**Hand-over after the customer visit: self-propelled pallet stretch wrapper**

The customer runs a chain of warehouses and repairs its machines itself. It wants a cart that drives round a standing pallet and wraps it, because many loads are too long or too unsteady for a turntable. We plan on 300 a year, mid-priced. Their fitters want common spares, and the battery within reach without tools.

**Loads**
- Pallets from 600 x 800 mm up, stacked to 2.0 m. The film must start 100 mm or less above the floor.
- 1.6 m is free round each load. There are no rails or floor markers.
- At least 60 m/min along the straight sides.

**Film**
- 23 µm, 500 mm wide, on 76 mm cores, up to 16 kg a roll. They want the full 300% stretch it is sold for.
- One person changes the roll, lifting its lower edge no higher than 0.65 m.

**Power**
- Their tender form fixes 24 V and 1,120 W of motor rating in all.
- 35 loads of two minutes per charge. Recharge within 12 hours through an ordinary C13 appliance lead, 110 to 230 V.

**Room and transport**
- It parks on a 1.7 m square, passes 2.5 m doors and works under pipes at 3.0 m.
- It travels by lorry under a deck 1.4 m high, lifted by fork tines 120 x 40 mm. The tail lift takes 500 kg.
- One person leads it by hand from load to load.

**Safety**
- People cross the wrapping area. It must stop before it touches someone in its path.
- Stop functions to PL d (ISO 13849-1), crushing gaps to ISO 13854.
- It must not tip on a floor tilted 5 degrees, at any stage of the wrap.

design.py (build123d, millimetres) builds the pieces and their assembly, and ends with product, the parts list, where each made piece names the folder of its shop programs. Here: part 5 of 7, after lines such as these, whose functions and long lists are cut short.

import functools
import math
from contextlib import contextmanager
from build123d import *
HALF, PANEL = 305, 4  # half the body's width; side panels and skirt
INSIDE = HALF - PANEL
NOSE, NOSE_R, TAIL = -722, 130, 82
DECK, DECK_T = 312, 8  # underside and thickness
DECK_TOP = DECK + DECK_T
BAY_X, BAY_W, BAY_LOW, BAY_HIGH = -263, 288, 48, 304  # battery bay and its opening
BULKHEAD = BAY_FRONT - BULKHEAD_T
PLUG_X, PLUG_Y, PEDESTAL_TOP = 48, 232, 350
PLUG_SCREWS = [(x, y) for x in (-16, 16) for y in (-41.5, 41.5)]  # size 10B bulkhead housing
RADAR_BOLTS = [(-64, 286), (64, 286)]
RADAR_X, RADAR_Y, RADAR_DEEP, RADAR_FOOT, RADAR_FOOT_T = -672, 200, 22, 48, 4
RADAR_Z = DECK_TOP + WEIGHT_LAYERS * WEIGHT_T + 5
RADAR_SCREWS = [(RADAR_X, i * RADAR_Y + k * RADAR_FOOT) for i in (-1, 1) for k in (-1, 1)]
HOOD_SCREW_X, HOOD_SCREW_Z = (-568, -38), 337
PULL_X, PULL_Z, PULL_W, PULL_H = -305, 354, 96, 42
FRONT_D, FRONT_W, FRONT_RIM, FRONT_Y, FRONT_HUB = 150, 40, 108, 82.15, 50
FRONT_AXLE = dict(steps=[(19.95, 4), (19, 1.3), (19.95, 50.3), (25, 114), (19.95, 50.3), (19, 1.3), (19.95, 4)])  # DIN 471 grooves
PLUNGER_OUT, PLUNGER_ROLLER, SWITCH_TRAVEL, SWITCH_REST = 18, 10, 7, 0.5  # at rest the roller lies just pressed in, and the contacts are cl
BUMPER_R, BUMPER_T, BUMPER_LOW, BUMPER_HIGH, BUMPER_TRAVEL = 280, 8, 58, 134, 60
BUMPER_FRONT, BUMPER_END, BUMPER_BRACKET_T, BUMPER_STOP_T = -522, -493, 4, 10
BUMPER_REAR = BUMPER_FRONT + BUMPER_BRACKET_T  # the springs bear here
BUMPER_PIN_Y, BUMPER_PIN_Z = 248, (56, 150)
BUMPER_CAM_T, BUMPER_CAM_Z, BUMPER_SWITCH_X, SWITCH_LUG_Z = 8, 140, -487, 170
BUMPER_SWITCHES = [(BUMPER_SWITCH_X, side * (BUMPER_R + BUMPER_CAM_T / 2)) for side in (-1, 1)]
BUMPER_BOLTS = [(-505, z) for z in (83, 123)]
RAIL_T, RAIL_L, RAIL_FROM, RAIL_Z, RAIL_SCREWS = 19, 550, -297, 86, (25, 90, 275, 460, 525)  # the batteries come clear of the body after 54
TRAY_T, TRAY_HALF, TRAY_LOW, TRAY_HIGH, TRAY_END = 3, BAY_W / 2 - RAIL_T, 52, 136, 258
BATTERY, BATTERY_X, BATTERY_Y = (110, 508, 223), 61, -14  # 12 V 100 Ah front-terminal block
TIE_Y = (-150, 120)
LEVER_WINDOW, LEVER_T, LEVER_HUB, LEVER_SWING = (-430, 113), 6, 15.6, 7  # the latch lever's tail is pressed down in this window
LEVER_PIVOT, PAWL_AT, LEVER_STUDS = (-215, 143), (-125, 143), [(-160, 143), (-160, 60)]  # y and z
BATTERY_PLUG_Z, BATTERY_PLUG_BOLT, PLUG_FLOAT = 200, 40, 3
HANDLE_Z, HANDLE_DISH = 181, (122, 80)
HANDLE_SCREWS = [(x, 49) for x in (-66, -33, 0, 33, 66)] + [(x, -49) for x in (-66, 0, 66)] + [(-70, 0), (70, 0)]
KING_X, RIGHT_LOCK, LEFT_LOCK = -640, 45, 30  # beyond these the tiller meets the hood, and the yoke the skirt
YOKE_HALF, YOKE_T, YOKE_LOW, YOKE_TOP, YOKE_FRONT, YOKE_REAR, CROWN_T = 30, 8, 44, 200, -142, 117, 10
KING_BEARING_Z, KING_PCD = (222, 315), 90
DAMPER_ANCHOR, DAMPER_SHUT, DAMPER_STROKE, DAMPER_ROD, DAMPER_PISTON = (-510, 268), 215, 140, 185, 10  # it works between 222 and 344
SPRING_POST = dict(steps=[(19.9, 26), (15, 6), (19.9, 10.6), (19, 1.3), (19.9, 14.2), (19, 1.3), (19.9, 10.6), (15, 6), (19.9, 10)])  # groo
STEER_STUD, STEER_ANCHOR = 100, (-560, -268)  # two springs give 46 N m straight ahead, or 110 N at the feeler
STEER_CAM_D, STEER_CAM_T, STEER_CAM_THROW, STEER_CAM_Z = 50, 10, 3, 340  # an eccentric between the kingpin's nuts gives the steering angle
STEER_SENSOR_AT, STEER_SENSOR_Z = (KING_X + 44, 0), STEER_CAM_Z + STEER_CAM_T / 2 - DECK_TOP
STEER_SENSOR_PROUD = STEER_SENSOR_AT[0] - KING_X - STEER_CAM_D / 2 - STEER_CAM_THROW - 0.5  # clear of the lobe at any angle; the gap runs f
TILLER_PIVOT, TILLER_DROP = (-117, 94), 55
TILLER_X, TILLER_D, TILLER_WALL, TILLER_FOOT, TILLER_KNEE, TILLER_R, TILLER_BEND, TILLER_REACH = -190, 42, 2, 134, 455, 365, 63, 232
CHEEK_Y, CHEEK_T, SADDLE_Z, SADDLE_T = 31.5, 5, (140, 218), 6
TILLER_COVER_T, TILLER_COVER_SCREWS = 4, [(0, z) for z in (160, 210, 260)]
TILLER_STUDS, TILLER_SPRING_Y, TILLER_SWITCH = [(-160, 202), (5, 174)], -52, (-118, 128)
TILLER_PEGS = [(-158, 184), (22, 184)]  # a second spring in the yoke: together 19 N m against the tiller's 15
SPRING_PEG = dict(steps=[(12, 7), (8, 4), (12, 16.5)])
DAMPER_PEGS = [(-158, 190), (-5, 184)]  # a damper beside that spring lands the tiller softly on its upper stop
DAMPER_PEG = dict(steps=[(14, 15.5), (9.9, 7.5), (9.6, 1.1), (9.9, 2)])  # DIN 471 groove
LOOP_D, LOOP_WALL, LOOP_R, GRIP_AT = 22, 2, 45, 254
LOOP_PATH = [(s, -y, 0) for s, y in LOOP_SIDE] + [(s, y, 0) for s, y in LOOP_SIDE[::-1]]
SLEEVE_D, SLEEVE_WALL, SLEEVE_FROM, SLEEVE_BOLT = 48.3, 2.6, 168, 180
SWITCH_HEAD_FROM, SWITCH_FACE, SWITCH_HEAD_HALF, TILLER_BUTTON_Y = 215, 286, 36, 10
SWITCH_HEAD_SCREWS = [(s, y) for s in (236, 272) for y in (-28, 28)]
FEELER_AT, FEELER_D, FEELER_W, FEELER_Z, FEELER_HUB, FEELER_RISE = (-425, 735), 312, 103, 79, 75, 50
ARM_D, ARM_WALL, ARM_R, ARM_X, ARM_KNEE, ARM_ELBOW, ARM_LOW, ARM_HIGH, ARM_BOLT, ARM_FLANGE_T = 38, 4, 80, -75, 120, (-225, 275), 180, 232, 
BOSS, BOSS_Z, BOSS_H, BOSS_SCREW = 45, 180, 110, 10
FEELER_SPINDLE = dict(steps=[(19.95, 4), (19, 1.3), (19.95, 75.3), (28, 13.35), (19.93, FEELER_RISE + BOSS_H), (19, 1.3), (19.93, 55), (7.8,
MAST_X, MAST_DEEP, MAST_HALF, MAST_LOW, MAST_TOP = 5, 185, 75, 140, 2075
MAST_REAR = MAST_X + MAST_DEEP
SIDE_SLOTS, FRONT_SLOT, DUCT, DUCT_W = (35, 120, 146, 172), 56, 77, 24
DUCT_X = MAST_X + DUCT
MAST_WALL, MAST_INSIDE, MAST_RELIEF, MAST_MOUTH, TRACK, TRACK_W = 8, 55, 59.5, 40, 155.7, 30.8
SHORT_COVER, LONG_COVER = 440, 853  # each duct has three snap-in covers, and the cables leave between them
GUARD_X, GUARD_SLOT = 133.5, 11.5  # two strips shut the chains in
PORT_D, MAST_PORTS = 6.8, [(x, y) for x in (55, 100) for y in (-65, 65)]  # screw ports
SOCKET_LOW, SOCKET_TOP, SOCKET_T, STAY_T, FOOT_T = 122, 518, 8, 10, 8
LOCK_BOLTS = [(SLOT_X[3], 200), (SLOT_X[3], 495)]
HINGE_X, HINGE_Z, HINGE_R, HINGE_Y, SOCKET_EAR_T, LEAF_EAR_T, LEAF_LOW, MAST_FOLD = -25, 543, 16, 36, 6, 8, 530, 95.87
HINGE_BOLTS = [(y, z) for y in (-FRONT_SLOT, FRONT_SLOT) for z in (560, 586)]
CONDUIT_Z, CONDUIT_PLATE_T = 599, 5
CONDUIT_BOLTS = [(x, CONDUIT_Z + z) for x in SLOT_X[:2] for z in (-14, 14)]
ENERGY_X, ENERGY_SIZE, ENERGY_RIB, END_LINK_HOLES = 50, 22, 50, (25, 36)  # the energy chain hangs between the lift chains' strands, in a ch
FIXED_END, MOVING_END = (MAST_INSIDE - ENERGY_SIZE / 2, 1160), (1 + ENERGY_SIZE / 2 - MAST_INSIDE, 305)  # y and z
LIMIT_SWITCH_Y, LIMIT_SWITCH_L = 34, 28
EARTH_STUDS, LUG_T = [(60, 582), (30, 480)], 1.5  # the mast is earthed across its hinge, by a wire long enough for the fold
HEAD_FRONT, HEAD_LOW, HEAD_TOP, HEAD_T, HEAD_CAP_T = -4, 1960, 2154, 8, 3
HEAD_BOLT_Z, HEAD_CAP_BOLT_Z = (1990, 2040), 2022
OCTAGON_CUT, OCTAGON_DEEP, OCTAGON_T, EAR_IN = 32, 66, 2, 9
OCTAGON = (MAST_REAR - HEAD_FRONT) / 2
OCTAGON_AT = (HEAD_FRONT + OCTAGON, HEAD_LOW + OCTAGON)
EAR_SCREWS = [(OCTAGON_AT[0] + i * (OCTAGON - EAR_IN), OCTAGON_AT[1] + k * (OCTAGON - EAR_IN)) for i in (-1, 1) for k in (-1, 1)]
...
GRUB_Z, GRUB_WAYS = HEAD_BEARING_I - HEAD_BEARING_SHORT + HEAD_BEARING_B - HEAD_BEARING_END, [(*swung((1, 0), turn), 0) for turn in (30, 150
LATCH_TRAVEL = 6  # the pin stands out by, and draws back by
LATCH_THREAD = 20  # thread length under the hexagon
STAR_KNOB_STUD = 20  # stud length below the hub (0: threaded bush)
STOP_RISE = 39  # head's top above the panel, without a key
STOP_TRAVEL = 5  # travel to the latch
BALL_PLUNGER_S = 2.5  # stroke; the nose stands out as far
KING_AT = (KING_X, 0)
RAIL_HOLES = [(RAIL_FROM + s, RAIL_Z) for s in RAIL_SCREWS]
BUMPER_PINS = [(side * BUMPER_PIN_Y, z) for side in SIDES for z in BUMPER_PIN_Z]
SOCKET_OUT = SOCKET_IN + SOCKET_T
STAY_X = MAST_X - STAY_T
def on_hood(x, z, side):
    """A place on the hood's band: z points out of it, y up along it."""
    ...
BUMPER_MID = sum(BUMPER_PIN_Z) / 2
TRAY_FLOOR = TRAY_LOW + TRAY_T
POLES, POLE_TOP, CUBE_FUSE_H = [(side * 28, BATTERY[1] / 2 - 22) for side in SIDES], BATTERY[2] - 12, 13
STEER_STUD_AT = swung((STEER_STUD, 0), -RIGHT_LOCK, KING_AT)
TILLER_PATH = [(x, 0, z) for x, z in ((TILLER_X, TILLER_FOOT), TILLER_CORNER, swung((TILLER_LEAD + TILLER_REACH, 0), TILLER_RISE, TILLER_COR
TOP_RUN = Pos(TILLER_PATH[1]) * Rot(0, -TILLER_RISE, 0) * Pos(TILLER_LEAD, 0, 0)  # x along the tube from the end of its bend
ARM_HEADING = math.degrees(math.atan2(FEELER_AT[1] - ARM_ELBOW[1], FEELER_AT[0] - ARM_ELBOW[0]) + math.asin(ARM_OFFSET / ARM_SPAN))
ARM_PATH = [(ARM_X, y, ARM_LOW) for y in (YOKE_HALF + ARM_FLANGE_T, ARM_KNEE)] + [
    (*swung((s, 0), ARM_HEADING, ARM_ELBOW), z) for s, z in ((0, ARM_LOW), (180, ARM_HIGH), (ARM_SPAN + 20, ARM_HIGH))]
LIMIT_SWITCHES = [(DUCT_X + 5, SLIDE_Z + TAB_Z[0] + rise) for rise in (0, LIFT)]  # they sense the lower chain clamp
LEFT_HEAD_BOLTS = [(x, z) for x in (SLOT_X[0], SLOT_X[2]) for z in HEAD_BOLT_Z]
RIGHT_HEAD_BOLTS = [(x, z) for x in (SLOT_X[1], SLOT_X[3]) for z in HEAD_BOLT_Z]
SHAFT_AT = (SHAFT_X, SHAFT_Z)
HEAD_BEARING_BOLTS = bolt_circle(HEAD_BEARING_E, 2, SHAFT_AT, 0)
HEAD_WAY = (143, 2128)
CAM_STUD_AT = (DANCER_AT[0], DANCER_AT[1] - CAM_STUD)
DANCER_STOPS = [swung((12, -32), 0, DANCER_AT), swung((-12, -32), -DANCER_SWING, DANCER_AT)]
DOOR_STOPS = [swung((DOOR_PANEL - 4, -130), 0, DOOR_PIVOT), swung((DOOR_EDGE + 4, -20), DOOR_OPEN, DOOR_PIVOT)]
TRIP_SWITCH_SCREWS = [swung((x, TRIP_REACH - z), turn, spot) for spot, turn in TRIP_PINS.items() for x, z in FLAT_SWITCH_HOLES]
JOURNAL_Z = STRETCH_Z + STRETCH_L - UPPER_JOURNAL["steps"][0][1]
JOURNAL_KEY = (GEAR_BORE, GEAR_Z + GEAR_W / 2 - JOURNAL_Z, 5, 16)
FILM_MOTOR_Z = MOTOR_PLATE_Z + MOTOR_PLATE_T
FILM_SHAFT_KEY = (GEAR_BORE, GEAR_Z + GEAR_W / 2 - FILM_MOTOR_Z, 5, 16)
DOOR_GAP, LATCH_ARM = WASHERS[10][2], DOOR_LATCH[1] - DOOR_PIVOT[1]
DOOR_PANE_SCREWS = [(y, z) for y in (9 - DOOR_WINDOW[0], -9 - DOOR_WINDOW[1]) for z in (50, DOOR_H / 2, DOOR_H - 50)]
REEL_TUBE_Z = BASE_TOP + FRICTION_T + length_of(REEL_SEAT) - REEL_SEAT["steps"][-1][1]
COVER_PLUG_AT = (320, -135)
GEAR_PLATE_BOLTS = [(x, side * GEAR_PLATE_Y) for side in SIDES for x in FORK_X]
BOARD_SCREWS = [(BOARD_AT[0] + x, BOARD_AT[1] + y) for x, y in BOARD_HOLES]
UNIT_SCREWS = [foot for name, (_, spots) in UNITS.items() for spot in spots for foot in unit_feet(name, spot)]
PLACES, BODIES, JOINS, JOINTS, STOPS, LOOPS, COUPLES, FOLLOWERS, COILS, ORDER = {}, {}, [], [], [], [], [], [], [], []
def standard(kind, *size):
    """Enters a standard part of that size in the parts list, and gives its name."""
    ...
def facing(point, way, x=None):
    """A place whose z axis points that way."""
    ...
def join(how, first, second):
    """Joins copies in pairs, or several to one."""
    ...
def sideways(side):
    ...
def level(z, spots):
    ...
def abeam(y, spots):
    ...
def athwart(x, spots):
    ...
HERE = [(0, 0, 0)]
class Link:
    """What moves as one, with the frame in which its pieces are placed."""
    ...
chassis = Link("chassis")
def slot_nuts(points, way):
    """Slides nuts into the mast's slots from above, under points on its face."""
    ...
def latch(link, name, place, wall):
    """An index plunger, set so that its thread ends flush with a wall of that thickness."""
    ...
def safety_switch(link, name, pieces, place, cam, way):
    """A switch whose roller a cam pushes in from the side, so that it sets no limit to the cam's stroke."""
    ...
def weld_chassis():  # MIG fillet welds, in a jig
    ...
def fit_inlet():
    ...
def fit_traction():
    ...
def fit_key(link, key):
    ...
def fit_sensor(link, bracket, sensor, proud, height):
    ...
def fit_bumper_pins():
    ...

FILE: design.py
def fit_bumper():
    bumper = chassis.joint("bumper", "slide", (BUMPER_FRONT, 0, BUMPER_MID), AFT, range=[0, BUMPER_TRAVEL])
    for y, z in BUMPER_PINS:
        chassis.spring("Bumper spring", (BULKHEAD, y, z), "bumper", (BUMPER_REAR, y, z), FORE, 130)
    for k, (name, spot) in enumerate(zip(("left", "right"), BUMPER_SWITCHES), 1):
        place = facing((*spot, BUMPER_CAM_Z + PLUNGER_OUT - SWITCH_REST), DOWN)
        safety_switch(chassis, f"{name} bumper switch", ("Safety switch", "Switch plunger"), place, f"Bumper cam-{k}", UP)
        chassis.fasten("Thin nut", (12, 1), [(*spot, SWITCH_LUG_Z)], DOWN, 45)
    with bumper.group("bumper", FORE, 300):
        bumper.mount("Bumper hoop", [(NOSE, 0, BUMPER_LOW)])
        brackets = bumper.mount("Bumper bracket", [facing((BUMPER_FRONT, side * BUMPER_PIN_Y, BUMPER_MID), (0, 0, side)) for side in SIDES], AFT, 100)
        for side in SIDES:
            bumper.mount("Bumper cam", [(0, side * (BUMPER_R + BUMPER_CAM_T / 2), 0)], sideways(side))
            bumper.fasten("Button screw", (6, 30), abeam(side * (BUMPER_R + BUMPER_CAM_T), BUMPER_BOLTS), sideways(side))
            bumper.fasten("Lock nut", (6,), abeam(side * (BUMPER_R - BUMPER_T - BUMPER_BRACKET_T), BUMPER_BOLTS), sideways(-side))
    face = BUMPER_FRONT - BUMPER_STOP_T
    stops = chassis.mount("Bumper stop", [(BUMPER_FRONT, side * BUMPER_PIN_Y, 0) for side in SIDES], FORE, 30)
    chassis.fasten("Cap screw", (6, 20), athwart(face, BUMPER_PINS), FORE)
    bumper.stop(0, brackets, stops)
    bumper.stop(BUMPER_TRAVEL, brackets, ["Bumper pin-1"])


king = chassis.within(Pos(KING_X, 0, 0) * Rot(0, 0, -RIGHT_LOCK))
yoke = king.joint("steering", "hinge", (0, 0, DECK), UP, range=[0, RIGHT_LOCK + LEFT_LOCK])
tiller = yoke.joint("tiller", "hinge", abeam(0, [TILLER_PIVOT])[0], LEFT, range=[0, TILLER_DROP], after={"steering": RIGHT_LOCK})  # at full right lock it meets the bumper at 49 degrees
boss = yoke.within(Pos(*FEELER_AT, 0) * Rot(0, 0, ARM_HEADING))


def damper_clip(post, groove):
    post.fasten("Circlip", (20,), [(0, 0, groove_middles(SPRING_POST)[groove] - CIRCLIPS[20][1] / 2)], travel=50)


def fit_damper():
    z = DECK - sum(groove_middles(SPRING_POST)[1:3]) / 2
    span = Vector(STEER_STUD_AT) - Vector(DAMPER_ANCHOR)
    cylinder = chassis.within(facing((*DAMPER_ANCHOR, z), UP, span)).joint("damper", "hinge", (0, 0, 0), UP)
    rod, eye = cylinder.joint("damper rod", "slide", (0, 0, 0), AFT), (span.length, 0, 0)
    cylinder.put(cylinder.place("Damper cylinder") + rod.place("Damper rod", [eye]))
    LOOPS.append({"between": [rod.name, yoke.name], "at": rod.point(eye), "axis": UP})


def fit_steering():
    anchor, stud = chassis.within(facing((*DAMPER_ANCHOR, DECK), DOWN)), yoke.within(Pos(STEER_STUD, 0, YOKE_TOP + CROWN_T))
    damper_clip(anchor, 1)
    with yoke.group("steering head", [(DOWN, 60), ((*swung((0, -1), RIGHT_LOCK), 0), 46), (DOWN, 280)]):  # the damper passes inside the bumper's pins
        crown = yoke.mount("Yoke crown", [(0, 0, YOKE_TOP)])
        pin = yoke.mount("Kingpin", [(0, 0, YOKE_TOP)])
        plates = [yoke.mount(piece, [(0, side * (YOKE_HALF - YOKE_T / 2), 0)], DOWN)[0] for side, piece in zip(SIDES, ("Left yoke plate", "Right yoke plate"))]
        join("weld", pin + plates + stud.mount("Spring post"), crown)
        join("weld", yoke.mount("Spring peg", [facing(abeam(YOKE_T - YOKE_HALF, TILLER_PEGS)[1], RIGHT)], AFT, 130), plates[:1])
        join("weld", yoke.mount("Damper peg", [facing(abeam(CHEEK_Y, DAMPER_PEGS)[1], LEFT)], RIGHT), plates[1:])
        join("weld", yoke.mount("Front axle", [facing((0, -length_of(FRONT_AXLE) / 2, FRONT_D / 2), RIGHT)], LEFT, 160), plates)
        for side, name, plate in zip(SIDES, ("left front wheel", "right front wheel"), plates):
            out, centre = sideways(side), (0, side * FRONT_Y, FRONT_D / 2)
            join("press", yoke.mount("Tiller bush", [facing(abeam(side * YOKE_HALF, [TILLER_PIVOT])[0], out)], out), [plate])
            yoke.joint(name, "hinge", centre, LEFT).mount(["Front rim", "Front tyre"], [facing(centre, out)], out, 70)
            yoke.fasten("Circlip", (20,), [(0, side * (FRONT_Y + FRONT_HUB / 2 + 0.2), FRONT_D / 2)], out)
        yoke.mount("Position switch", [facing(abeam(YOKE_HALF - 0.5, [TILLER_SWITCH])[0], RIGHT)], RIGHT)
        yoke.mount(standard("Thin nut", 12, 1), [facing(abeam(YOKE_HALF - YOKE_T, [TILLER_SWITCH])[0], LEFT)], [(LEFT, 25), (FORE, 50)])
        damper_clip(stud, 1)
        fit_damper()
        damper_clip(stud, 2)
        join("press", yoke.bearing(6205, KING_BEARING_Z[0], king, UP, 150)[0], pin)
        yoke.mount("Kingpin spacer", [(0, 0, KING_BEARING_Z[0] + BEARINGS[6205][2])], UP, 150)
        king.mount("Kingpin housing", [Pos(0, 0, KING_BEARING_Z[0]) * Rot(0, 0, RIGHT_LOCK)], UP, 150)
        yoke.bearing(6205, KING_BEARING_Z[1], king, UP, 60)
        yoke.fasten("Thin nut", (20, 1.5), [(0, 0, KING_BEARING_Z[1] + BEARINGS[6205][2])], travel=40)
        yoke.mount("Steering cam", [(0, 0, STEER_CAM_Z)])
        yoke.fasten("Thin nut", (20, 1.5), [(0, 0, STEER_CAM_Z + STEER_CAM_T)], travel=30)
    chassis.fasten("Cap screw", (8, 20), level(DECK_TOP, bolt_circle(KING_PCD, 4, KING_AT)))
    damper_clip(anchor, 2)
    fit_sensor(chassis.within(Pos(*STEER_SENSOR_AT, DECK_TOP) * Rot(0, 0, 180)), "Steering bracket", "Steering sensor", STEER_SENSOR_PROUD, STEER_SENSOR_Z)
    yoke.stop(0, crown, ["Stop buffer-1"])
    yoke.stop(RIGHT_LOCK + LEFT_LOCK, crown, ["Stop buffer-2"])
    for z in (DECK - middle for middle in groove_middles(SPRING_POST)[::3]):
        chassis.hook_on("Steering spring", (*STEER_ANCHOR, z), "steering", (*STEER_STUD_AT, z), UP, AFT)


def spring_stud(link, name, size, point, way, proud):
    """A bolt with a lock nut, standing `proud` out of a face for a spring's hook."""
    link = link.within(facing(point, way))
    with link.group(name, UP, 30):
        link.fasten("Bolt", size, [(0, 0, proud)])
        link.mount(standard("Nut", size[0]), HERE, DOWN, 30)


def fit_tiller_damper():
    shoulder, seat = (step[1] for step in DAMPER_PEG["steps"][:2])
    front, rear = (Vector(p) for p in abeam(CHEEK_Y - shoulder - seat / 2, DAMPER_PEGS))
    cylinder = yoke.within(facing(rear, LEFT, front - rear)).joint("tiller damper", "hinge", (0, 0, 0), UP)
    rod, eye = cylinder.joint("tiller damper rod", "slide", (0, 0, 0), AFT), ((front - rear).length, 0, 0)
    way_in = [(DOWN, 26), (AFT, 190), (DOWN, 170)]  # from below behind the axle, then forward between the yoke's plates
    yoke.put(cylinder.place("Tiller damper") + rod.place("Tiller damper rod", [eye]), [(LEFT, 11), *way_in])
    LOOPS.append({"between": [rod.name, tiller.name], "at": rod.point(eye), "axis": yoke.way(LEFT)})
    for link, spot in zip((tiller, yoke), abeam(CHEEK_Y - shoulder - seat - 0.05, DAMPER_PEGS)):
        link.mount(standard("Circlip", 10), [facing(spot, LEFT, DOWN)], [(LEFT, 5), *way_in])


def fit_tiller():
    top = tiller.within(TOP_RUN)
    outside = CHEEK_Y + CHEEK_T
    with tiller.group("tiller", [(FORE, 85), (UP, 520)]):
        stem = tiller.mount("Tiller tube")
        saddles = [tiller.mount("Tiller saddle", [(TILLER_X, 0, z)], DOWN, 110)[0] for z in SADDLE_Z[::-1]]
        join("weld", saddles, stem)
        for side in SIDES:
            join("weld", tiller.mount("Tiller cheek", [(0, side * (CHEEK_Y + CHEEK_T / 2), 0)], sideways(side)), saddles)
        join("weld", ["Tiller cheek-1", "Tiller cheek-2"], tiller.mount("Tiller cover", [(TILLER_X - TILLER_D / 2, 0, 0)], FORE))
        join("weld", tiller.mount("Spring peg", [facing(abeam(length_of(SPRING_PEG) - CHEEK_Y, TILLER_PEGS)[0], LEFT)], AFT), ["Tiller cheek-1"])
        join("weld", tiller.mount("Damper peg", [facing(abeam(CHEEK_Y, DAMPER_PEGS)[0], LEFT)], AFT), ["Tiller cheek-2"])
        top.mount("Tiller sleeve", [facing((SLEEVE_FROM, 0, 0), AFT, UP)], AFT, 80)
        loop = top.mount("Tiller loop")
        join("weld", loop, stem)
        join("press", top.mount("Loop plug", [facing(LOOP_PATH[end], FORE) for end in (0, -1)], FORE), loop)
        join("press", tiller.mount("Tiller cable bush", [facing(TILLER_PATH[0], DOWN)], DOWN, 90), stem)
        tiller.fasten("Button screw", (5, 8), athwart(TILLER_X - TILLER_D / 2 - TILLER_COVER_T, TILLER_COVER_SCREWS), FORE)
        top.fasten("Cap screw", (6, 55), [(SLEEVE_BOLT, 0, SLEEVE_D / 2)])
        top.fasten("Lock nut", (6,), [(SLEEVE_BOLT, 0, -SLEEVE_D / 2)], DOWN)
        top.mount("Switch head", [Rot(180, 0, 0)], DOWN)
        top.mount("Tiller button", [facing((SWITCH_FACE, side * TILLER_BUTTON_Y, 0), AFT) for side in SIDES])
        top.mount("Switch head")
        top.fasten("Cap screw", (4, 45), level(20, SWITCH_HEAD_SCREWS))
        top.fasten("Nut", (4,), level(-20, SWITCH_HEAD_SCREWS), DOWN)
        join("glue", top.mount("Grip", [facing((GRIP_AT, side * (SWITCH_HEAD_HALF + 1), 0), sideways(side)) for side in SIDES], "wound"), loop)
    tiller.mount("Tiller pin", [facing(abeam(-outside - 4.1, [TILLER_PIVOT])[0], RIGHT)], LEFT, 90)
    tiller.fasten("Circlip", (16,), abeam(outside + 0.55, [TILLER_PIVOT]), RIGHT)
    fit_tiller_damper()
    spring_stud(tiller, "tiller stud", (8, 30), abeam(-outside, TILLER_STUDS)[0], LEFT, 25)
    spring_stud(yoke, "yoke stud", (8, 40), abeam(-YOKE_HALF, TILLER_STUDS)[1], LEFT, 31)
    ends = abeam(TILLER_SPRING_Y, TILLER_STUDS)
    yoke.hook_on("Tiller spring", ends[1], "tiller", ends[0], LEFT, UP)
    ends = abeam(YOKE_T - YOKE_HALF + groove_middles(SPRING_PEG)[0], TILLER_PEGS)
    yoke.hook_on("Tiller spring", ends[1], "tiller", ends[0], LEFT, DOWN)
    tiller.stop(0, saddles[1:], ["Left yoke plate-1"])
    tiller.stop(TILLER_DROP, saddles[1:], ["Left yoke plate-1"])


def fit_feeler_arm():
    with yoke.group("feeler arm", [(RIGHT, 10), ((*swung((0, 1), RIGHT_LOCK), 0), 400)]):
        arm = yoke.mount("Feeler arm")
        join("weld", yoke.mount("Arm flange", [(ARM_X, YOKE_HALF, ARM_LOW)], LEFT) + boss.mount("Feeler boss", [(0, 0, BOSS_Z)], LEFT), arm)
    outward = (*swung((1, 0), ARM_HEADING), 0)
    join("press", yoke.mount("Arm plug", [facing(ARM_PATH[-1], outward, UP)], outward), arm)
    yoke.mount(standard("Bolt", 8, 16), [facing((ARM_X + side * ARM_BOLT, YOKE_HALF + ARM_FLANGE_T, ARM_LOW), RIGHT) for side in SIDES], [(RIGHT, 20), (DOWN, 28), (FORE, 400)])


def fit_feeler_wheel():
    spindle = boss.joint("feeler height", "slide", (0, 0, BOSS_Z), UP, range=[0, FEELER_RISE], holds_by=["Star knob screw-1", "Feeler spindle-1"])
    foot = BOSS_Z - FEELER_RISE - sum(step[1] for step in FEELER_SPINDLE["steps"][:4])
    with spindle.group("feeler wheel", DOWN, 200):
        rod = spindle.mount("Feeler spindle", [(0, 0, foot)])
        spindle.joint("feeler wheel", "hinge", (0, 0, FEELER_Z), UP).mount(["Feeler rim", "Feeler tyre"], [(0, 0, FEELER_Z)], DOWN, 110)
        spindle.fasten("Circlip", (20,), [(0, 0, FEELER_Z - FEELER_HUB / 2 - 0.2)], DOWN)
    spindle.stop(0, spindle.fasten("Circlip", (20,), [(0, 0, BOSS_Z + BOSS_H + 0.05)], travel=90), ["Feeler boss-1"])
    spindle.stop(FEELER_RISE, rod, ["Feeler boss-1"])
    spindle.mount("Spindle knob", [(0, 0, foot + sum(step[1] for step in FEELER_SPINDLE["steps"][:-2]))])
    boss.mount(["Star knob", "Star knob screw"], [facing((0, FEELER_SPINDLE["steps"][4][0] / 2 + STAR_KNOB_STUD, BOSS_Z + BOSS_SCREW), RIGHT)], RIGHT)


# The mast is folded forward only for shipping, on a hoist or by two people (150 N each at its head), once its lock screws are out, its plugs drawn and the tiller down.
# It comes to lie on the hood right over the two mast rests, which take its 700 N to the deck.
LOCKS, LOCK_TURN = {f"mast lock {k + 1}": lock for k, lock in enumerate((side, spot) for side in SIDES for spot in LOCK_BOLTS)}, 16 * 360
mast = chassis.joint("mast", "hinge", (HINGE_X, 0, HINGE_Z), LEFT, range=[0, MAST_FOLD], after={"tiller": 48, **dict.fromkeys(LOCKS, LOCK_TURN)})
carriage = mast.joint("lift", "slide", (MAST_X + TRACK, 0, SLIDE_Z), UP, range=[0, LIFT])


def build_slide():
    plate = carriage.mount("Slide plate", [(SLIDE_X, 0, SLIDE_Z)])
    web = carriage.mount("Anchor web", [(ANCHOR_X, 0, SLIDE_Z)], FORE)
    blocks = carriage.mount("Slide block", [(SLIDE_X, 0, SLIDE_Z + end * BLOCK_Z) for end in SIDES], FORE, 100)
    join("weld", web + blocks, plate)
    anchor = carriage.mount("Chain anchor", [(ANCHOR_X, 0, SLIDE_Z)], FORE)
    arm_y = MOVING_END[0] + ENERGY_SIZE / 2
    join("weld", web + carriage.mount("Tow arm", [(ANCHOR_X, arm_y, SLIDE_Z)], FORE), anchor)
    join("press", carriage.mount("Stop pin", [facing((SLIDE_X, y, SLIDE_Z + z), AFT) for y, z in CARRIAGE_DOWELS], AFT), plate)
    join("snap", carriage.mount("Slide grommet", [facing((SLIDE_X, 0, SLIDE_Z + SLIDE_WAY), AFT)], AFT, 25), plate)
    carriage.mount("End link", [(MAST_X + ENERGY_X, *MOVING_END)], LEFT)
    carriage.fasten("Button screw", (5, 8), [(MAST_X + ENERGY_X, arm_y + 3, MOVING_END[1] + z) for z in END_LINK_HOLES], RIGHT)
    carriage.mount("Chain clamp", [(ANCHOR_X - TAB_T, 0, SLIDE_Z + z) for z in TAB_Z], FORE)
    for k, (y, z) in enumerate(SIDE_ROLLERS):
        seat = carriage.within(facing((SLIDE_X, y, SLIDE_Z + z), FORE))
        flange, journal = (step[1] for step in ROLLER_AXLE["steps"][:2])
        with carriage.group(f"side roller {k + 1}", UP if z > 0 else DOWN, 40):
            seat.mount("Roller axle")
            seat.joint(f"slide roller {k + 5}", "hinge", (0, 0, 0), UP).mount("Track roller", [(0, 0, flange)])
            seat.fasten("Circlip", (10,), [(0, 0, flange + journal + 0.05)])
        seat.fasten("Washer", (6,), [(0, 0, -SLIDE_T)], DOWN)
        seat.fasten("Cap screw", (6, 25), [(0, 0, -SLIDE_T - WASHERS[6][2])], DOWN)
    for k, (side, end) in enumerate((side, end) for side in SIDES for end in SIDES):
        seat = carriage.within(facing((MAST_X + TRACK, side * BLOCK_HALF, SLIDE_Z + end * BLOCK_Z), sideways(side)))
        seat.joint(f"slide roller {k + 1}", "hinge", (0, 0, 0), UP).mount("Track roller", travel=40)
        seat.fasten("Shoulder screw", (10, 10), HERE)
    carriage.stop(0, blocks, ["Buffer-3"])
    carriage.stop(LIFT, blocks[1:], ["Buffer-4"])


def build_head_drive(shaft):
    outside = MAST_HALF + HEAD_T
    flange = (SHAFT_X, GEARBOX_Y, SHAFT_Z)
    mast.put(mast.place("Lift gearbox", [flange]) + mast.place("Lift motor", [flange]) + shaft.place("Lift output", [(0, 0, GEARBOX_Y - SHAFT_FROM)]))
    mast.mount("Motor adapter", [facing((SHAFT_X, outside, SHAFT_Z), RIGHT)], LEFT)
    mast.fasten("Cap screw", (6, 20), abeam(GEARBOX_Y - 10, bolt_circle(GEARBOX_PCD, 4, SHAFT_AT)), LEFT)
    plate = mast.mount("Right head plate", [(0, MAST_HALF, 0)], LEFT)
    join("snap", mast.mount("Head grommet", [facing(abeam(outside, [HEAD_WAY])[0], LEFT)], LEFT), plate)
    mast.fasten("Cap screw", (6, 20), abeam(MAST_HALF, bolt_circle(ADAPTER_PCD, 4, SHAFT_AT)), LEFT)
    with shaft.group("head shaft", DOWN, 180):
        shaft.mount("Head shaft")
        for key in HEAD_SHAFT_KEYS:
            fit_key(shaft, key)
        for side in SIDES:
            hub = shaft.within(facing((0, 0, side * CHAIN_Y - SHAFT_FROM), (0, 0, side)))
            hub.mount("Sprocket", travel=230)
            hub.fasten("Set screw", (6, 12), [(SPROCKET_BORE / 2 + KEYS[8][0] - KEYS[8][1] + 12, 0, SPROCKET_L / 2)], AFT)


def duct(side):
    return mast.within(Pos(DUCT_X, side * MAST_HALF, 0) * Rot(0, 0, 90 - 90 * side))

def build_mast():
    outside = MAST_HALF + HEAD_T
    mast.mount("Mast", [(MAST_X, 0, MAST_LOW)])
    mast.mount("Limit switch", [facing(p, LEFT) for p in abeam(LIMIT_SWITCH_Y, LIMIT_SWITCHES)], RIGHT)
    join("rests", [duct(side).mount("Short duct cover", [(0, 0, MAST_LOW)], DOWN, SHORT_COVER + 10)[0] for side in SIDES], ["Mast foot-1"])
    with mast.group("chain tensioner", DOWN, 130):
        block = mast.mount("Tension block", [(SHAFT_X, 0, IDLER_Z)])
        join("press", mast.mount("Idler shaft", [facing((SHAFT_X, -length_of(IDLER_SHAFT) / 2, IDLER_Z), RIGHT)], LEFT), block)
        for k, (side, name) in enumerate(zip(SIDES, ("left idler", "right idler")), 1):
            centre = (SHAFT_X, side * CHAIN_Y, IDLER_Z)
            mast.joint(name, "hinge", centre, LEFT).mount("Idler sprocket", [facing(centre, sideways(side), FORE)], sideways(side))
            mast.fasten("Circlip", (16,), [(SHAFT_X, side * (CHAIN_Y + 10.25), IDLER_Z)], sideways(side))
            COUPLES.append({"follows": name, "drive": "head shaft", "between": [f"Idler sprocket-{k}", f"Sprocket-{k}"], "belt": f"Lift chain-{k}"})
        jacks = [(SHAFT_X + side * JACK, 0) for side in SIDES]
        with mast.group("mast foot", DOWN):
            mast.mount("Mast foot", [(MAST_X, 0, MAST_LOW)])
            mast.mount("Buffer", [(BUFFER_X, 0, MAST_LOW)])
            mast.fasten("Set screw", (8, 40), [(SHAFT_X, 0, IDLER_Z - JACK_DROP - 40)], DOWN)
            mast.fasten("Nut", (8,), [(SHAFT_X, 0, MAST_LOW - FOOT_T)], DOWN)
        mast.fasten("Bolt", (8, 40), level(MAST_LOW - FOOT_T, jacks), DOWN)
    mast.fasten("Cap screw", (8, 25), [(MAST_X + x, y, MAST_LOW - FOOT_T) for x, y in MAST_PORTS], DOWN)
    with carriage.group("slide", UP, MAST_TOP):
        build_slide()
    mast.mount("End link", [(MAST_X + ENERGY_X, *FIXED_END)], UP, MAST_TOP - FIXED_END[1])
    mast.fasten("Button screw", (5, 25), [(MAST_X + ENERGY_X, MAST_HALF, FIXED_END[1] + z) for z in END_LINK_HOLES], RIGHT)
    box_bolts = [(BOX_X + x, BOX_Z + z) for x, z in BOX_BOLTS]
    cap_bolts = [(side * FRONT_SLOT, HEAD_CAP_BOLT_Z) for side in SIDES]
    slot_nuts(abeam(-MAST_HALF, LOCK_BOLTS + CONDUIT_BOLTS + box_bolts + LEFT_HEAD_BOLTS), LEFT)
    slot_nuts(abeam(MAST_HALF, LOCK_BOLTS + CONDUIT_BOLTS + RIGHT_HEAD_BOLTS), RIGHT)
    slot_nuts(athwart(MAST_X, HINGE_BOLTS + cap_bolts), FORE)
    shaft = mast.joint("head shaft", "hinge", (SHAFT_X, 0, SHAFT_Z), LEFT).within(facing((SHAFT_X, SHAFT_FROM, SHAFT_Z), RIGHT))
    with mast.group("head drive", UP, 180):
        build_head_drive(shaft)
    mast.fasten("Cap screw", (8, 18), abeam(outside, RIGHT_HEAD_BOLTS), RIGHT)
    tabs = [facing((SHAFT_X + CHAIN_R, side * CHAIN_Y, SLIDE_Z + z), way) for side in SIDES for z in TAB_Z for way in (UP, DOWN)]
    mast.put(mast.place("Lift chain", [(SHAFT_X, side * CHAIN_Y, SHAFT_Z) for side in SIDES]) + carriage.place("Chain attachment", tabs), "threaded")
    carriage.mount(standard("Button screw", 4, 16), [facing((ANCHOR_X + ANCHOR_T, y, SLIDE_Z + z), AFT) for y, z in CHAIN_SCREWS], [(AFT, 20), (UP, 160), (AFT, 120)])
    join("rests", mast.mount("Chain guard", [Pos(MAST_X + GUARD_X, 0, MAST_LOW) * Rot(0, 0, turn) for turn in (0, 180)], UP, MAST_TOP), ["Mast foot-1"])
    COUPLES.insert(0, {"follows": "head shaft", "drive": "lift", "ratio": 360 / (CHAIN_TEETH * CHAIN_PITCH), "between": ["Sprocket-1", "Chain attachment-1"], "belt": "Lift chain-1"})
    with mast.group("stop bar", LEFT, 170):
        mast.mount("Stop bar", abeam(0, [STOP_BAR_AT]))
        mast.mount("Buffer", [facing((BUFFER_X, 0, STOP_BAR_AT[1] - 10), DOWN)], DOWN)
    mast.fasten("Cap screw", (8, 20), abeam(outside, [STOP_BAR_AT]), RIGHT)
    mast.mount("Left head plate", [(0, -outside, 0)], LEFT)
    mast.fasten("Cap screw", (8, 18), abeam(-outside, LEFT_HEAD_BOLTS), LEFT)
    mast.fasten("Cap screw", (8, 20), abeam(-outside, [STOP_BAR_AT]), LEFT)
    seat = facing((SHAFT_X, -outside, SHAFT_Z), LEFT)
    inner = Link("head shaft").place("Head bearing inner ring", [seat])
    mast.put(mast.place("Head bearing housing", [seat]) + mast.place("Head bearing outer ring", [seat]) + inner, LEFT)
    for way in GRUB_WAYS:
        Link("head shaft", seat).fasten("Set screw", (6, 6), [tuple(Vector(way) * (HEAD_BEARING_BORE / 2 + 6) + Vector(0, 0, GRUB_Z))], way)
    mast.fasten("Bolt", (14, 35), abeam(-outside - HEAD_BEARING_G, HEAD_BEARING_BOLTS), LEFT)
    mast.mount(standard("Nut", 14), [facing(p, RIGHT, UP) for p in abeam(-MAST_HALF, HEAD_BEARING_BOLTS)], [(RIGHT, 14), (UP, 70)])
    with mast.group("head cap", UP, 180):
        cap = mast.mount("Head cap")
        join("weld", mast.mount("Weld nut", [facing((MAST_X, side * LAMP_BOLT, LAMP_PIVOT[1]), AFT) for side in SIDES], AFT), cap)
    front = MAST_X - HEAD_CAP_T
    mast.fasten("Washer", (8,), athwart(front, cap_bolts), FORE)
    mast.fasten("Cap screw", (8, 16), athwart(front - WASHERS[8][2], cap_bolts), FORE)
    mast.fasten("Button screw", (6, 12), [(MAST_REAR, side * STOP_BAR_SCREW, STOP_BAR_AT[1]) for side in SIDES], AFT)
    with mast.group("hinge leaf", FORE):
        join("weld", mast.mount("Hinge leaf", [(STAY_X, 0, 0)]), mast.mount("Leaf ear", [(0, side * (HINGE_Y + 0.5 + LEAF_EAR_T / 2), 0) for side in SIDES], FORE))
    mast.fasten("Cap screw", (8, 20), athwart(STAY_X, HINGE_BOLTS), FORE)


def fit_mast():
    with mast.group("mast", UP, 420):
        build_mast()
    above = CONDUIT_Z + 28
    for side, gap in zip(SIDES, (40, 0)):  # the cables lie in the ducts first; on the left they leave for the control box, on the right the upper limit switch stays open
        for piece, z in (("Duct cover", above), ("Short duct cover", above + LONG_COVER + gap)):
            join("snap", duct(side).mount(piece, [(0, 0, z)], RIGHT, 20), ["Mast-1"])
    for side in SIDES:
        out, face = sideways(side), side * (MAST_HALF + CONDUIT_PLATE_T)
        chassis.fasten("Shoulder screw", (10, 10), [(HINGE_X, side * HINGE_Y, HINGE_Z)], out)
        chassis.fasten("Nut", (8,), [(HINGE_X, side * (HINGE_Y - SOCKET_EAR_T), HINGE_Z)], sideways(-side))
        mast.mount("Conduit plate", [(0, face - side * CONDUIT_PLATE_T / 2, 0)], out)
        mast.fasten("Cap screw", (8, 16), abeam(face, CONDUIT_BOLTS), out)
        mast.mount("Conduit fitting", [facing((DUCT_X, face, CONDUIT_Z), out)], out)
    for name, (side, spot) in LOCKS.items():
        seat = abeam(side * SOCKET_OUT, [spot])
        mast.joint(name, "screw", seat[0], sideways(side), pitch=PITCH[8], range=[0, LOCK_TURN], comes_out=True).fasten("Button screw", (8, 18), seat, sideways(side))
    mast.stop(0, ["Mast foot-1"], ["Mast seat-2"])
    mast.stop(MAST_FOLD, ["Mast-1"], ["Hood-1"])
    for link, spot, y in zip((mast, chassis), EARTH_STUDS, (MAST_HALF + CONDUIT_PLATE_T, SOCKET_OUT)):
        link.mount("Earth lug", [facing(abeam(-y, [spot])[0], LEFT, DOWN)], LEFT, 30)
        link.fasten("Button screw", (4, 6), abeam(-y - LUG_T, [spot]), LEFT, 30)
    chassis.mount(["Mast socket", "Mast plug"], [(PLUG_X, side * PLUG_Y, PEDESTAL_TOP) for side in SIDES])
    chassis.fasten("Cap screw", (4, 8), [(PLUG_X + x, side * PLUG_Y + y, PEDESTAL_TOP + 4) for side in SIDES for x, y in PLUG_SCREWS])
    cover = mast.within(facing(abeam(-MAST_HALF - HEAD_T, [OCTAGON_AT])[0], LEFT))
    with cover.group("octagonal cover", UP, 80):
        face = cover.mount("Octagon face", [(0, 0, OCTAGON_DEEP)])
        walls = [cover.mount("Octagon wall", [Rot(0, 0, turn)], DOWN, 80)[0] for turn in (90, 270)]
        join("weld", walls + walls[:1], face + face + walls[1:])
        join("weld", cover.mount("Octagon ear", [Rot(0, 0, turn) * Pos(OCTAGON, OCTAGON) for turn in (90, 270, 180, 0)], DOWN), walls)
    mast.fasten("Button screw", (5, 8), abeam(-MAST_HALF - HEAD_T - OCTAGON_T, EAR_SCREWS), LEFT)
    front = MAST_X - HEAD_CAP_T
    mast.mount("Lamp bracket", [(front, 0, LAMP_PIVOT[1])], FORE)
    join("snap", mast.mount("Lamp grommet", [facing((MAST_X, 0, LAMP_PIVOT[1]), FORE)], FORE, 90), ["Head cap-1"])
    mast.fasten("Button screw", (6, 12), [(front - 3, side * LAMP_BOLT, LAMP_PIVOT[1]) for side in SIDES], FORE)
    lamp = mast.mount(["Lamp body", "Lamp lens"], [(LAMP_X, 0, LAMP_Z)], FORE)
    join("glue", lamp[1:], lamp[:1])
    for side in SIDES:
        mast.fasten("Washer", (8,), abeam(side * (LAMP_HALF + 3), [LAMP_PIVOT]), sideways(side))
        mast.fasten("Cap screw", (8, 16), abeam(side * (LAMP_HALF + 3 + WASHERS[8][2]), [LAMP_PIVOT]), sideways(side))


box = mast.within(facing((BOX_X, -MAST_HALF, BOX_Z), LEFT))


def fit_control_box():
    with box.group("control box"):
        back = box.mount("Box back")
        walls = [box.mount("Box wall", [Rot(0, 0, turn)], UP, 100)[0] for turn in (0, 180)]
        join("weld", walls + walls[:1], back + back + walls[1:])
        box.mount("Lid pillar", level(BOX_BACK_T, LID_SCREWS), UP, 100)
        box.fasten("Countersunk screw", (4, 10), level(0.12, LID_SCREWS), DOWN)
    box.fasten("Cap screw", (8, 14), level(BOX_BACK_T, BOX_BOLTS))
    face = box.within(Pos(0, 0, BOX_DEEP + BOX_T))
    with box.group("control panel"):
        lid = box.mount("Box lid", [(0, 0, BOX_DEEP)])
        case, screen = face.mount(["Touch panel", "Touch screen"], [(0, SCREEN_Z, 0)])
        join("snap", [case], lid)
        join("glue", [screen], [case])
        for spot, name in zip(level(0, BUTTONS), ("Start", "Reset")):
            join("glue", face.mount(f"{name} legend", [spot]), lid)
            face.mount(["Button barrel", f"{name} button"], [spot])
            face.mount("Button nut", [spot], DOWN)
            face.mount("Button blocks", [spot], DOWN)
        join("glue", face.mount("Stop disc", level(0, [STOP_AT])), lid)
        stop = face.within(Pos(*STOP_AT, 0))
        stop.put(stop.place("Stop button body") + stop.joint("stop button", "slide", (0, 0, STOP_RISE), DOWN, range=[0, STOP_TRAVEL]).place("Stop button head"))
        stop.mount("Stop button nut", HERE, DOWN)
        stop.mount("Stop button contacts", HERE, DOWN)
    face.fasten("Button screw", (4, 8), level(0, LID_SCREWS))


def guide_roller(link, name, spot, piece, foot):
    """Builds a guide roller on its fixed shaft."""
    link = link.within(Pos(*spot, 0))
    roller = link.joint(name, "hinge", (0, 0, GUIDE_Z), UP)
    shell = roller.mount("Guide roller", [(0, 0, GUIDE_Z)])
    rings = [link.bearing(6201, z, roller, way) for z, way in ((GUIDE_Z, DOWN), (GUIDE_Z + GUIDE_L - BEARINGS[6201][2], UP))]
    shaft = link.mount(piece, [(0, 0, foot)], UP, CLEAR)
    for inner, outer in rings:
        join("press", outer, shell)
    link.fasten("Circlip", (12,), [(0, 0, GUIDE_Z - 0.05)], DOWN)
    link.fasten("Circlip", (12,), [(0, 0, GUIDE_Z + GUIDE_L + GUIDE_PLAY + 0.05)], travel=70)
    join("press", link.mount("Guide cone", [(0, 0, GUIDE_Z + GUIDE_L + GUIDE_PLAY + 1.1)], UP, 70), shaft)


def stretch_roller(name, spot, turn=0):
    seat = carriage.within(Pos(*spot, 0) * Rot(0, 0, turn))
    roller = seat.joint(name, "hinge", (0, 0, GEAR_Z), UP)
    with roller.group(name):
        core = roller.mount("Stretch tube", [(0, 0, STRETCH_Z)])
        low = BASE_TOP - BEARINGS[6203][2]
        journals = roller.mount("Lower journal", [(0, 0, low)], DOWN) + roller.mount("Upper journal", [(0, 0, JOURNAL_Z)])
        join("glue", journals, core)  # retaining compound
        join("glue", roller.mount("Stretch sleeve", [(0, 0, STRETCH_Z)], DOWN, CLEAR), core)
        for z, way, journal in zip((low, TOP_LOW), (DOWN, UP), journals):
            join("press", roller.bearing(6203, z, seat, way, 60)[0], [journal])
    return roller


def fit_gear(link, piece, way, end):
    link.mount(piece, [(0, 0, GEAR_Z)], way, 30)
    link.mount("Gear washer", [facing((0, 0, end), way)], way, 25)
    link.fasten("Cap screw", (5, 12), [(0, 0, end + way[2] * GEAR_WASHER_T)], way)


def screw_plate(z, way):
    """The screws that hold a carriage plate to the back, the posts and the fixed shafts."""
    carriage.fasten("Countersunk screw", (8, 25), level(z, BACK_BOLTS), way)
    carriage.fasten("Countersunk screw", (8, 30), level(z, POSTS + [REAR_POST_AT]), way)
    carriage.fasten("Countersunk screw", (6, 25), level(z, GUIDES.values()), way)


def build_dancer():
    seat = carriage.within(Pos(*DANCER_AT, 0))
    dancer = seat.joint("dancer", "hinge", (0, 0, BASE_TOP), DOWN, range=[0, DANCER_SWING])
    low, high = BASE_TOP + DANCER_GAP, TOP_LOW - DANCER_GAP
    with dancer.group("dancer"):
        pivot = dancer.mount("Dancer pivot", [(0, 0, BASE_TOP - BEARINGS[6201][2])])
        join("weld", dancer.mount("Dancer arm", [Pos(0, 0, low) * Rot(0, 180, 0)], DOWN) + dancer.mount("Dancer arm", [(0, 0, high)]), pivot)
        with dancer.group("dancer roller", LEFT):
            guide_roller(dancer, "dancer roller", (0, -DANCER_ARM), "Dancer shaft", low + DANCER_T)
        for end, z, way in ((low, BASE_TOP - BEARINGS[6201][2], DOWN), (high, TOP_LOW, UP)):
            dancer.fasten("Countersunk screw", (6, 16), [(0, -DANCER_ARM, end)], way)
            join("press", dancer.bearing(6201, z, seat, way, 50)[0], pivot)
    return dancer


def build_carriage():
    base = carriage.mount("Carriage base", [(0, 0, BASE_TOP)])
    door_stops = carriage.mount("Stop pin", level(BASE_LOW + 1, DOOR_STOPS))
    join("press", door_stops, base)
    trip = carriage.joint("trip plate", "slide", (*SLOW_AT, TRIP_Z), UP, range=[0, TRIP_TRAVEL])
    trip.stop(0, trip.mount("Trip pin", level(TRIP_Z + TRIP_T, TRIP_PINS)), base)
    for k, (spot, turn) in enumerate(TRIP_PINS.items(), 1):
        place = Pos(*spot, BASE_TOP) * Rot(0, 0, turn) * facing((0, TRIP_REACH, TRIP_AXIS), LEFT, UP)
        safety_switch(carriage, f"trip switch {k}", ("Trip switch", "Trip plunger"), place, f"Trip pin-{k}", [(DOWN, 3), (AFT, 50)])
    carriage.fasten("Cap screw", (4, 25), level(BASE_TOP + FLAT_SWITCH_SEAT, TRIP_SWITCH_SCREWS))
    fit_cutter()
    fit_sensor(carriage.within(Pos(*DOOR_SWITCH_AT, BASE_TOP)), "Sensor bracket", "Door switch", DOOR_SWITCH_PROUD, SENSOR_Z)
    posts = carriage.mount("Front post", level(BASE_TOP, POSTS))
    carriage.mount("Rear post", level(BASE_TOP, [REAR_POST_AT]))
    for name, spot in GUIDES.items():
        with carriage.group(name):
            guide_roller(carriage, name, spot, "Guide shaft", BASE_TOP)
    with carriage.group("carriage back", FORE, 80):
        carriage.mount("Carriage back", [(BACK_X, 0, BASE_TOP)])
        for side in SIDES:
            guard = carriage.within(facing((BACK_X + BACK_T, 0, BASE_TOP + CLEAR / 2), (0, 0, side)))
            guard.mount("Pane bar", HERE, AFT)
            guard.mount("Front pane", [(PANE_BAR, 0, 0)], AFT)
            guard.fasten("Button screw", (4, 30), athwart(PANE_BAR + PANE_T, FRONT_PANE_SCREWS), AFT)
    screw_plate(BASE_LOW, DOWN)
    slow, fast = stretch_roller("slow roller", SLOW_AT), stretch_roller("fast roller", FAST_AT, FAST_WAY + 180 / FAST_TEETH)
    dancer = build_dancer()
    with carriage.group("top plate"):
        top = carriage.mount("Carriage top", [(0, 0, TOP_HIGH)])
        carriage.mount("Cover pillar", level(TOP_HIGH, COVER_PILLARS))
        carriage.fasten("Cap screw", (6, 25), level(TOP_LOW, COVER_PILLARS), DOWN)
        carriage.mount(["Carriage socket", "Carriage plug"], level(TOP_LOW, [CARRIAGE_PLUG_AT]), DOWN)
    screw_plate(TOP_HIGH, UP)
    join("tie", carriage.mount("Cable tie", [(*POSTS[0], z) for z in POST_TIES], "tied"), posts[:1])
    pins = carriage.mount("Stop pin", level(TOP_LOW + 1, DANCER_STOPS))
    join("press", pins, top)
    cam = dancer.mount("Dancer cam", [(0, 0, CAM_Z)])
    dancer.fasten("Cap screw", (4, 40), [(0, CAM_FLAT, CAM_Z + CAM_T / 2)], RIGHT)
    dancer.stop(0, cam, pins)
    dancer.stop(DANCER_SWING, cam, pins[1:])
    spring_stud(dancer, "cam stud", (8, 30), (0, -CAM_STUD, CAM_Z + CAM_T), UP, 20)
    spring_stud(carriage, "dancer anchor", (8, 60), (*DANCER_ANCHOR, TOP_HIGH), UP, 45)
    hook = CAM_Z + CAM_T + 12
    carriage.hook_on("Dancer spring", (*DANCER_ANCHOR, hook), "dancer", (*CAM_STUD_AT, hook), UP, LEFT)
    for (spot, turn), sensor, proud in zip(SENSOR_BRACKETS, ("Dancer sensor", "Photo eye"), (17.5, 15)):
        fit_sensor(carriage.within(Pos(*spot, TOP_HIGH) * Rot(0, 0, turn)), "Sensor bracket", sensor, proud, SENSOR_Z)
    for roller, piece in ((slow, "Slow gear"), (fast, "Fast gear")):
        fit_key(roller.within(Pos(0, 0, JOURNAL_Z)), JOURNAL_KEY)
        fit_gear(roller, piece, UP, GEAR_Z + GEAR_W)
    carriage.mount("Motor pillar", level(TOP_HIGH, MOTOR_PILLARS))
    motor = carriage.within(Pos(*MOTOR_AT, 0))
    rotor = motor.joint("film motor", "hinge", (0, 0, GEAR_Z), UP).within(Rot(0, 0, MOTOR_WAY + 180 / MOTOR_TEETH))
    with motor.group("film drive"):
        motor.put(motor.place("Film motor", [(0, 0, FILM_MOTOR_Z)]) + rotor.place("Film motor shaft", [(0, 0, FILM_MOTOR_Z)]))
        motor.mount("Motor plate", [(0, 0, MOTOR_PLATE_Z)], DOWN)
        motor.fasten("Cap screw", (6, 16), level(MOTOR_PLATE_Z, bolt_circle(MOTOR_PCD, 4)), DOWN)
        fit_key(rotor.within(Pos(0, 0, FILM_MOTOR_Z)), FILM_SHAFT_KEY)
        fit_gear(rotor, "Motor gear", DOWN, GEAR_Z)
    carriage.fasten("Cap screw", (6, 65), level(FILM_MOTOR_Z, MOTOR_PILLARS))
    carriage.mount("Gear guard", [(0, 0, TOP_HIGH)], [(UP, 6), (LEFT, 60)])
    carriage.fasten("Cap screw", (4, 8), level(TOP_HIGH + 1.5, GEAR_GUARD_FEET))
    COUPLES.append({"follows": "fast roller", "drive": "slow roller", "ratio": -SLOW_TEETH / FAST_TEETH, "between": ["Fast gear-1", "Slow gear-1"]})
    COUPLES.append({"follows": "film motor", "drive": "slow roller", "ratio": -SLOW_TEETH / MOTOR_TEETH, "between": ["Motor gear-1", "Slow gear-1"]})
    fit_reel()
    for x, y in TRIP_PINS:
        carriage.spring("Trip spring", (x, y, BASE_LOW + TRIP_POCKET[1]), "trip plate", (x, y, TRIP_Z + TRIP_T), DOWN)
    trip.stop(TRIP_TRAVEL, trip.mount("Trip plate", [(0, 0, TRIP_Z)], DOWN), base)
    trip.fasten("Button screw", (5, 10), level(TRIP_Z, TRIP_PINS), DOWN)
    return door_stops


def fit_cutter():
    frame = carriage.within(facing(CUTTER_AT, RIGHT))
    cutter = frame.joint("cutter", "slide", (0, 0, CUTTER_AXIS), AFT, range=[0, CUTTER_STROKE])
    with carriage.group("cutter"):
        frame.put(frame.place("Solenoid") + cutter.place("Solenoid plunger"))
        cutter.mount("Cutter spacer", level(CUTTER_AXIS, BLADE_HOLES))
        cutter.mount("Cutter blade", [(0, 0, CUTTER_AXIS + BLADE_LIFT)])
        cutter.fasten("Cap screw", (3, 14), level(CUTTER_AXIS + BLADE_LIFT + 1, BLADE_HOLES))
        with carriage.group("cutter bracket", AFT, 100):
            foot = [(*CUTTER_AT[:2], BASE_TOP)]
            join("weld", carriage.mount("Cutter bracket", foot), carriage.mount("Cutter sheath", [CUTTER_AT], RIGHT))
        frame.fasten("Button screw", (4, 8), level(-3, SOLENOID_HOLES), DOWN)
    carriage.fasten("Button screw", (5, 12), level(BASE_TOP + 3, CUTTER_FEET))


reel_spindle = carriage.within(Pos(*REEL_AT, 0))
reel = reel_spindle.joint("reel", "hinge", (0, 0, FILM_Z), UP)


def fit_reel():
    reel_spindle.mount("Reel spindle", [(0, 0, BASE_TOP)])
    reel_spindle.fasten("Countersunk screw", (10, 30), [(0, 0, BASE_LOW)], DOWN)
    join("glue", reel_spindle.mount("Friction disc", [(0, 0, BASE_TOP)], UP, 500), ["Carriage base-1"])
    top = BASE_TOP + REEL_SPINDLE_L
    with reel.group("reel holder", UP, 500):
        spacer = reel.mount("Reel tube", [(0, 0, REEL_TUBE_Z)])
        cones = reel.mount("Reel seat", [(0, 0, BASE_TOP + FRICTION_T)], DOWN) + reel.mount("Reel cone", [(0, 0, REEL_CONE_Z - REEL_CONE["steps"][0][1])])
        join("press", cones, spacer)  # the brake's spring keeps both on their shoulders
        for turn, z in CORE_GRIPS:
            grip = reel.within(Rot(0, 0, turn) * facing((CORE_BORE / 2 - 1, 0, BASE_TOP + FRICTION_T + z), AFT))
            grip.put(grip.place("Ball plunger body") + grip.place("Ball plunger ball", [(0, 0, 1 - BALL_PLUNGER_S)]))  # the ball stands still, as the core has pressed it in
        join("press", reel_spindle.bearing(6005, top - REEL_SPRING_L - BEARINGS[6005][2], reel, UP)[1], cones[1:])
    reel_spindle.mount("Reel spring", [(0, 0, top - REEL_SPRING_L)])
    reel_spindle.mount("Reel washer", [(0, 0, top)])
    reel_spindle.fasten("Cap screw", (10, 20), [(0, 0, top + 3)])


def fit_carriage():
    with carriage.group("carriage", AFT):
        door_stops = build_carriage()
    carriage.fasten("Cap screw", (8, 18), [(BACK_X + BACK_T, y, SLIDE_Z + z) for y, z in CARRIAGE_BOLTS], AFT, 320)  # between the rollers, while it hangs on the slide's dowels
    hinge = carriage.within(Pos(*DOOR_PIVOT, BASE_TOP))
    door = hinge.joint("door", "hinge", (0, 0, 0), UP, range=[0, DOOR_OPEN], after={"door latch": LATCH_TRAVEL})
    hinge.fasten("Washer", (10,), HERE)
    with door.group("door", [(LEFT, 35), (AFT, 80)]):
        leaf = door.mount("Threading door", [(0, 0, DOOR_GAP)])
        window = door.within(Pos(DOOR_PANEL + DOOR_T, 0, DOOR_GAP))
        window.mount("Door pane", HERE, AFT)
        window.fasten("Button screw", (4, 8), athwart(PANE_T, DOOR_PANE_SCREWS), AFT)
    hinge.fasten("Shoulder screw", (10, 10), HERE)
    hinge.fasten("Shoulder screw", (10, 10), [(0, 0, CLEAR)], DOWN)
    latch(door, "door latch", Pos(0, LATCH_ARM, DOOR_GAP + LATCH_THREAD), DOOR_T)
    door.stop(0, leaf, door_stops)
    door.stop(DOOR_OPEN, leaf, door_stops[1:])
    with carriage.group("carriage cover", UP, 240):
        top = carriage.mount("Cover top", [(0, 0, COVER_TOP)])
        walls = carriage.mount("Left cover wall", [(0, 0, TOP_LOW)], DOWN) + carriage.mount("Right cover wall", [(0, 0, TOP_LOW)], DOWN, 240)
        join("weld", walls + walls[:1], top + top + walls[1:])
    carriage.fasten("Button screw", (6, 12), level(COVER_TOP, COVER_PILLARS))
    join("snap", carriage.mount("Cover plug", level(COVER_TOP, [COVER_PLUG_AT])), top)


def fit_electrics():
    plate = chassis.within(Pos(0, 0, GEAR_PLATE_Z + GEAR_PLATE_T))
    chassis.mount("Radar bracket", [(NOSE + PANEL, 0, 0)], UP, 80)
    chassis.fasten("Washer", (8,), athwart(NOSE, RADAR_BOLTS), FORE)
    chassis.fasten("Cap screw", (8, 20), athwart(NOSE - WASHERS[8][2], RADAR_BOLTS), FORE)
    chassis.mount(standard("Lock nut", 8), [facing(p, AFT) for p in athwart(NOSE + PANEL + 4, RADAR_BOLTS)], [(AFT, 16), (DOWN, 65), (FORE, 320)])
    chassis.mount("Radar", [(RADAR_X, side * RADAR_Y, RADAR_Z) for side in SIDES])
    chassis.fasten("Cap screw", (4, 8), level(RADAR_Z + RADAR_FOOT_T, RADAR_SCREWS))
    chassis.mount("Electrical plate", [(0, 0, GEAR_PLATE_Z)])
    plate.fasten("Cap screw", (5, 10), level(0, GEAR_PLATE_BOLTS))
    for piece, (_, spots) in UNITS.items():
        plate.mount(piece, level(0, spots))
    plate.fasten("Cap screw", (4, 8), level(3, UNIT_SCREWS), travel=120)
    plate.mount("Board pillar", level(0, BOARD_SCREWS))
    plate.mount("Interface board", level(BOARD_LIFT, [BOARD_AT]))
    plate.fasten("Cap screw", (3, 6), level(BOARD_LIFT + BOARD_T, BOARD_SCREWS))


bay = chassis.within(Pos(BAY_X, 0, 0))
UNLATCHED = {"drawer latch": LEVER_SWING}
runners = [bay.joint(name, "slide", (side * BAY_W / 2, 0, RAIL_Z), LEFT, range=[0, RAIL_L / 2], after=UNLATCHED | first)
           for side, name, first in zip(SIDES, ("front slide", "rear slide"), ({}, {"front slide": RAIL_L / 2}))]
drawer = runners[0].joint("battery drawer", "slide", (0, 0, RAIL_Z), LEFT, range=[0, RAIL_L / 2], after=UNLATCHED | {runner.name: RAIL_L / 2 for runner in runners})


def fit_drawer_latch():
    face = BULKHEAD - LEVER_HUB - 0.2
    lever = chassis.joint("drawer latch", "hinge", (face, *LEVER_PIVOT), AFT, range=[0, LEVER_SWING])
    with lever.group("latch lever", [(RIGHT, 20), (FORE, 120), (DOWN, 200)]):
        join("weld", lever.mount("Latch lever", [(face, 0, 0)]), lever.mount("Lever hub", [facing((face, *LEVER_PIVOT), AFT)], AFT))
        spring_stud(lever, "lever stud", (6, 20), (face, *LEVER_STUDS[0]), FORE, 14)
    chassis.fasten("Shoulder screw", (10, 16), [(BULKHEAD, *LEVER_PIVOT)], FORE)
    pawl = lever.mount("Stop pin", [facing((face, *PAWL_AT), AFT)], FORE)
    join("press", pawl, ["Latch lever-1"])
    spring_stud(chassis, "bulkhead stud", (6, 35), (BULKHEAD, *LEVER_STUDS[1]), FORE, 28)
    ends = athwart(face - 9, LEVER_STUDS)
    chassis.hook_on("Latch spring", ends[1], "drawer latch", ends[0], FORE, RIGHT)
    for end in (0, LEVER_SWING):
        lever.stop(end, pawl, ["Front bulkhead-1"])

def fit_battery():
    walls = [Pos(side * BAY_W / 2, 0, RAIL_Z) * Rot(0, 90 + 90 * side, 0) * Pos(0, 0, -RAIL_Z) for side in SIDES]
    for wall, runner in zip(walls, runners):
        fixed, middle = bay.place("Cabinet rail", [wall]), runner.place("Middle rail", [wall])
        bay.within(wall).put(fixed + middle + runner.place("Rail release", [wall]), [(AFT, 40), (LEFT, 2 * HALF)])
        runner.stop(RAIL_L / 2, middle, fixed)
        bay.within(wall).fasten("Button screw", (5, 10), athwart(2.5, RAIL_HOLES), AFT)
    bolts = [(BAY_X + side * BATTERY_PLUG_BOLT, BATTERY_PLUG_Z) for side in SIDES]
    join("snap", chassis.mount("Plug mount", [facing(p, RIGHT) for p in abeam(INSIDE, bolts)], RIGHT, 20), ["Right side-1"])
    chassis.mount("Battery plug", [facing((BAY_X, INSIDE - PLUG_FLOAT, BATTERY_PLUG_Z), LEFT)], LEFT, 2 * HALF)
    chassis.fasten("Shoulder screw", (8, 10), abeam(INSIDE - PLUG_FLOAT, bolts), RIGHT)
    with drawer.group("battery drawer", LEFT, 2 * HALF):
        tray = drawer.mount("Battery tray")
        join("weld", drawer.mount("Battery hatch", [(0, -HALF, 0)], LEFT) + drawer.mount("Tray end", [(0, TRAY_END - TRAY_T, 0)], RIGHT), tray)
        join("weld", drawer.mount("Drawer catch", [(-TRAY_HALF, 0, 0)], FORE), tray)
        ties, top = [(0, y) for y in TIE_Y], TRAY_FLOOR + BATTERY[2]
        join("weld", drawer.mount("Weld nut", [facing(p, UP, RIGHT) for p in level(TRAY_FLOOR, ties)]), tray)
        for wall in walls:
            drawer.within(wall).mount("Drawer rail", HERE, FORE)
            drawer.within(wall).fasten("Button screw", (5, 8), athwart(RAIL_T - 2.5, RAIL_HOLES), FORE)
        handle = drawer.within(facing((0, -HALF, HANDLE_Z), LEFT))
        handle.mount(["Handle dish", "Handle grip"])
        handle.fasten("Button screw", (4, 8), level(1.5, HANDLE_SCREWS))
        drawer.mount("Battery socket", [facing((0, TRAY_END, BATTERY_PLUG_Z), RIGHT)], RIGHT)
        drawer.fasten("Button screw", (6, 12), [(side * BATTERY_PLUG_BOLT, TRAY_END - TRAY_T, BATTERY_PLUG_Z) for side in SIDES], LEFT)
        drawer.fasten("Threaded rod", (6, 240), level(TRAY_LOW + 240, ties), travel=20)
        join("rests", drawer.mount("Battery", [(side * BATTERY_X, BATTERY_Y, TRAY_FLOOR) for side in SIDES], UP, 260), tray)
        drawer.mount("Battery clamp", level(top, ties))
        drawer.fasten("Lock nut", (6,), level(top + 5, ties))
        poles = [(i * BATTERY_X + x, BATTERY_Y + y) for i in SIDES for x, y in POLES]
        fused, *plain = [drawer.within(facing((*spot, TRAY_FLOOR + POLE_TOP), UP, toward)) for spot, toward in zip(poles, (RIGHT, AFT, FORE, RIGHT))]
        z = 0
        for piece, t in (("Battery fuse", CUBE_FUSE_H), ("Fuse lug", 2.5 * LUG_T), ("Fuse insulator", 2), (standard("Washer", 8), WASHERS[8][2])):
            fused.mount(piece, [(0, 0, z)])
            z += t
        bolt_pole(fused, 30, z)
        for pole in plain:
            pole.mount("Battery lug")
            bolt_pole(pole, 12, 2 * LUG_T)
    drawer.stop(0, ["Drawer rail-1"], ["Middle rail-1"])
    drawer.stop(RAIL_L / 2, ["Drawer rail-1"], ["Rail release-1"])


def bolt_pole(pole, length, z):
    bolt = pole.fasten("Bolt", (8, length), [(0, 0, z)])
    join("press", pole.mount("Terminal boot", [(0, 0, z)]), bolt)


def fit_hood():
    hood = chassis.mount("Hood", HERE, [(UP, 54), (FORE, 36), (UP, 200)])  # under the mast's hinge
    join("snap", chassis.within(on_hood(PULL_X, PULL_Z, -1)).mount("Hood pull"), hood)
    for x in HOOD_SCREW_X:
        for side in SIDES:
            band = chassis.within(on_hood(x, HOOD_SCREW_Z, side))
            band.fasten("Washer", (6,), HERE)
            band.fasten("Button screw", (6, 12), [(0, 0, WASHERS[6][2])])


def rolled(distance):
    """The cart's move over the floor, with the free front wheels turning along."""
    return {"roll": distance, **{f"{side} front wheel": math.degrees(2 * distance / FRONT_D) for side in ("left", "right")}}


weld_chassis()
fit_inlet()
fit_traction()
fit_bumper_pins()
fit_battery()
fit_drawer_latch()
fit_steering()
fit_bumper()
fit_feeler_arm()
fit_feeler_wheel()
fit_mast()
fit_control_box()
fit_carriage()
fit_electrics()
fit_hood()
fit_tiller()
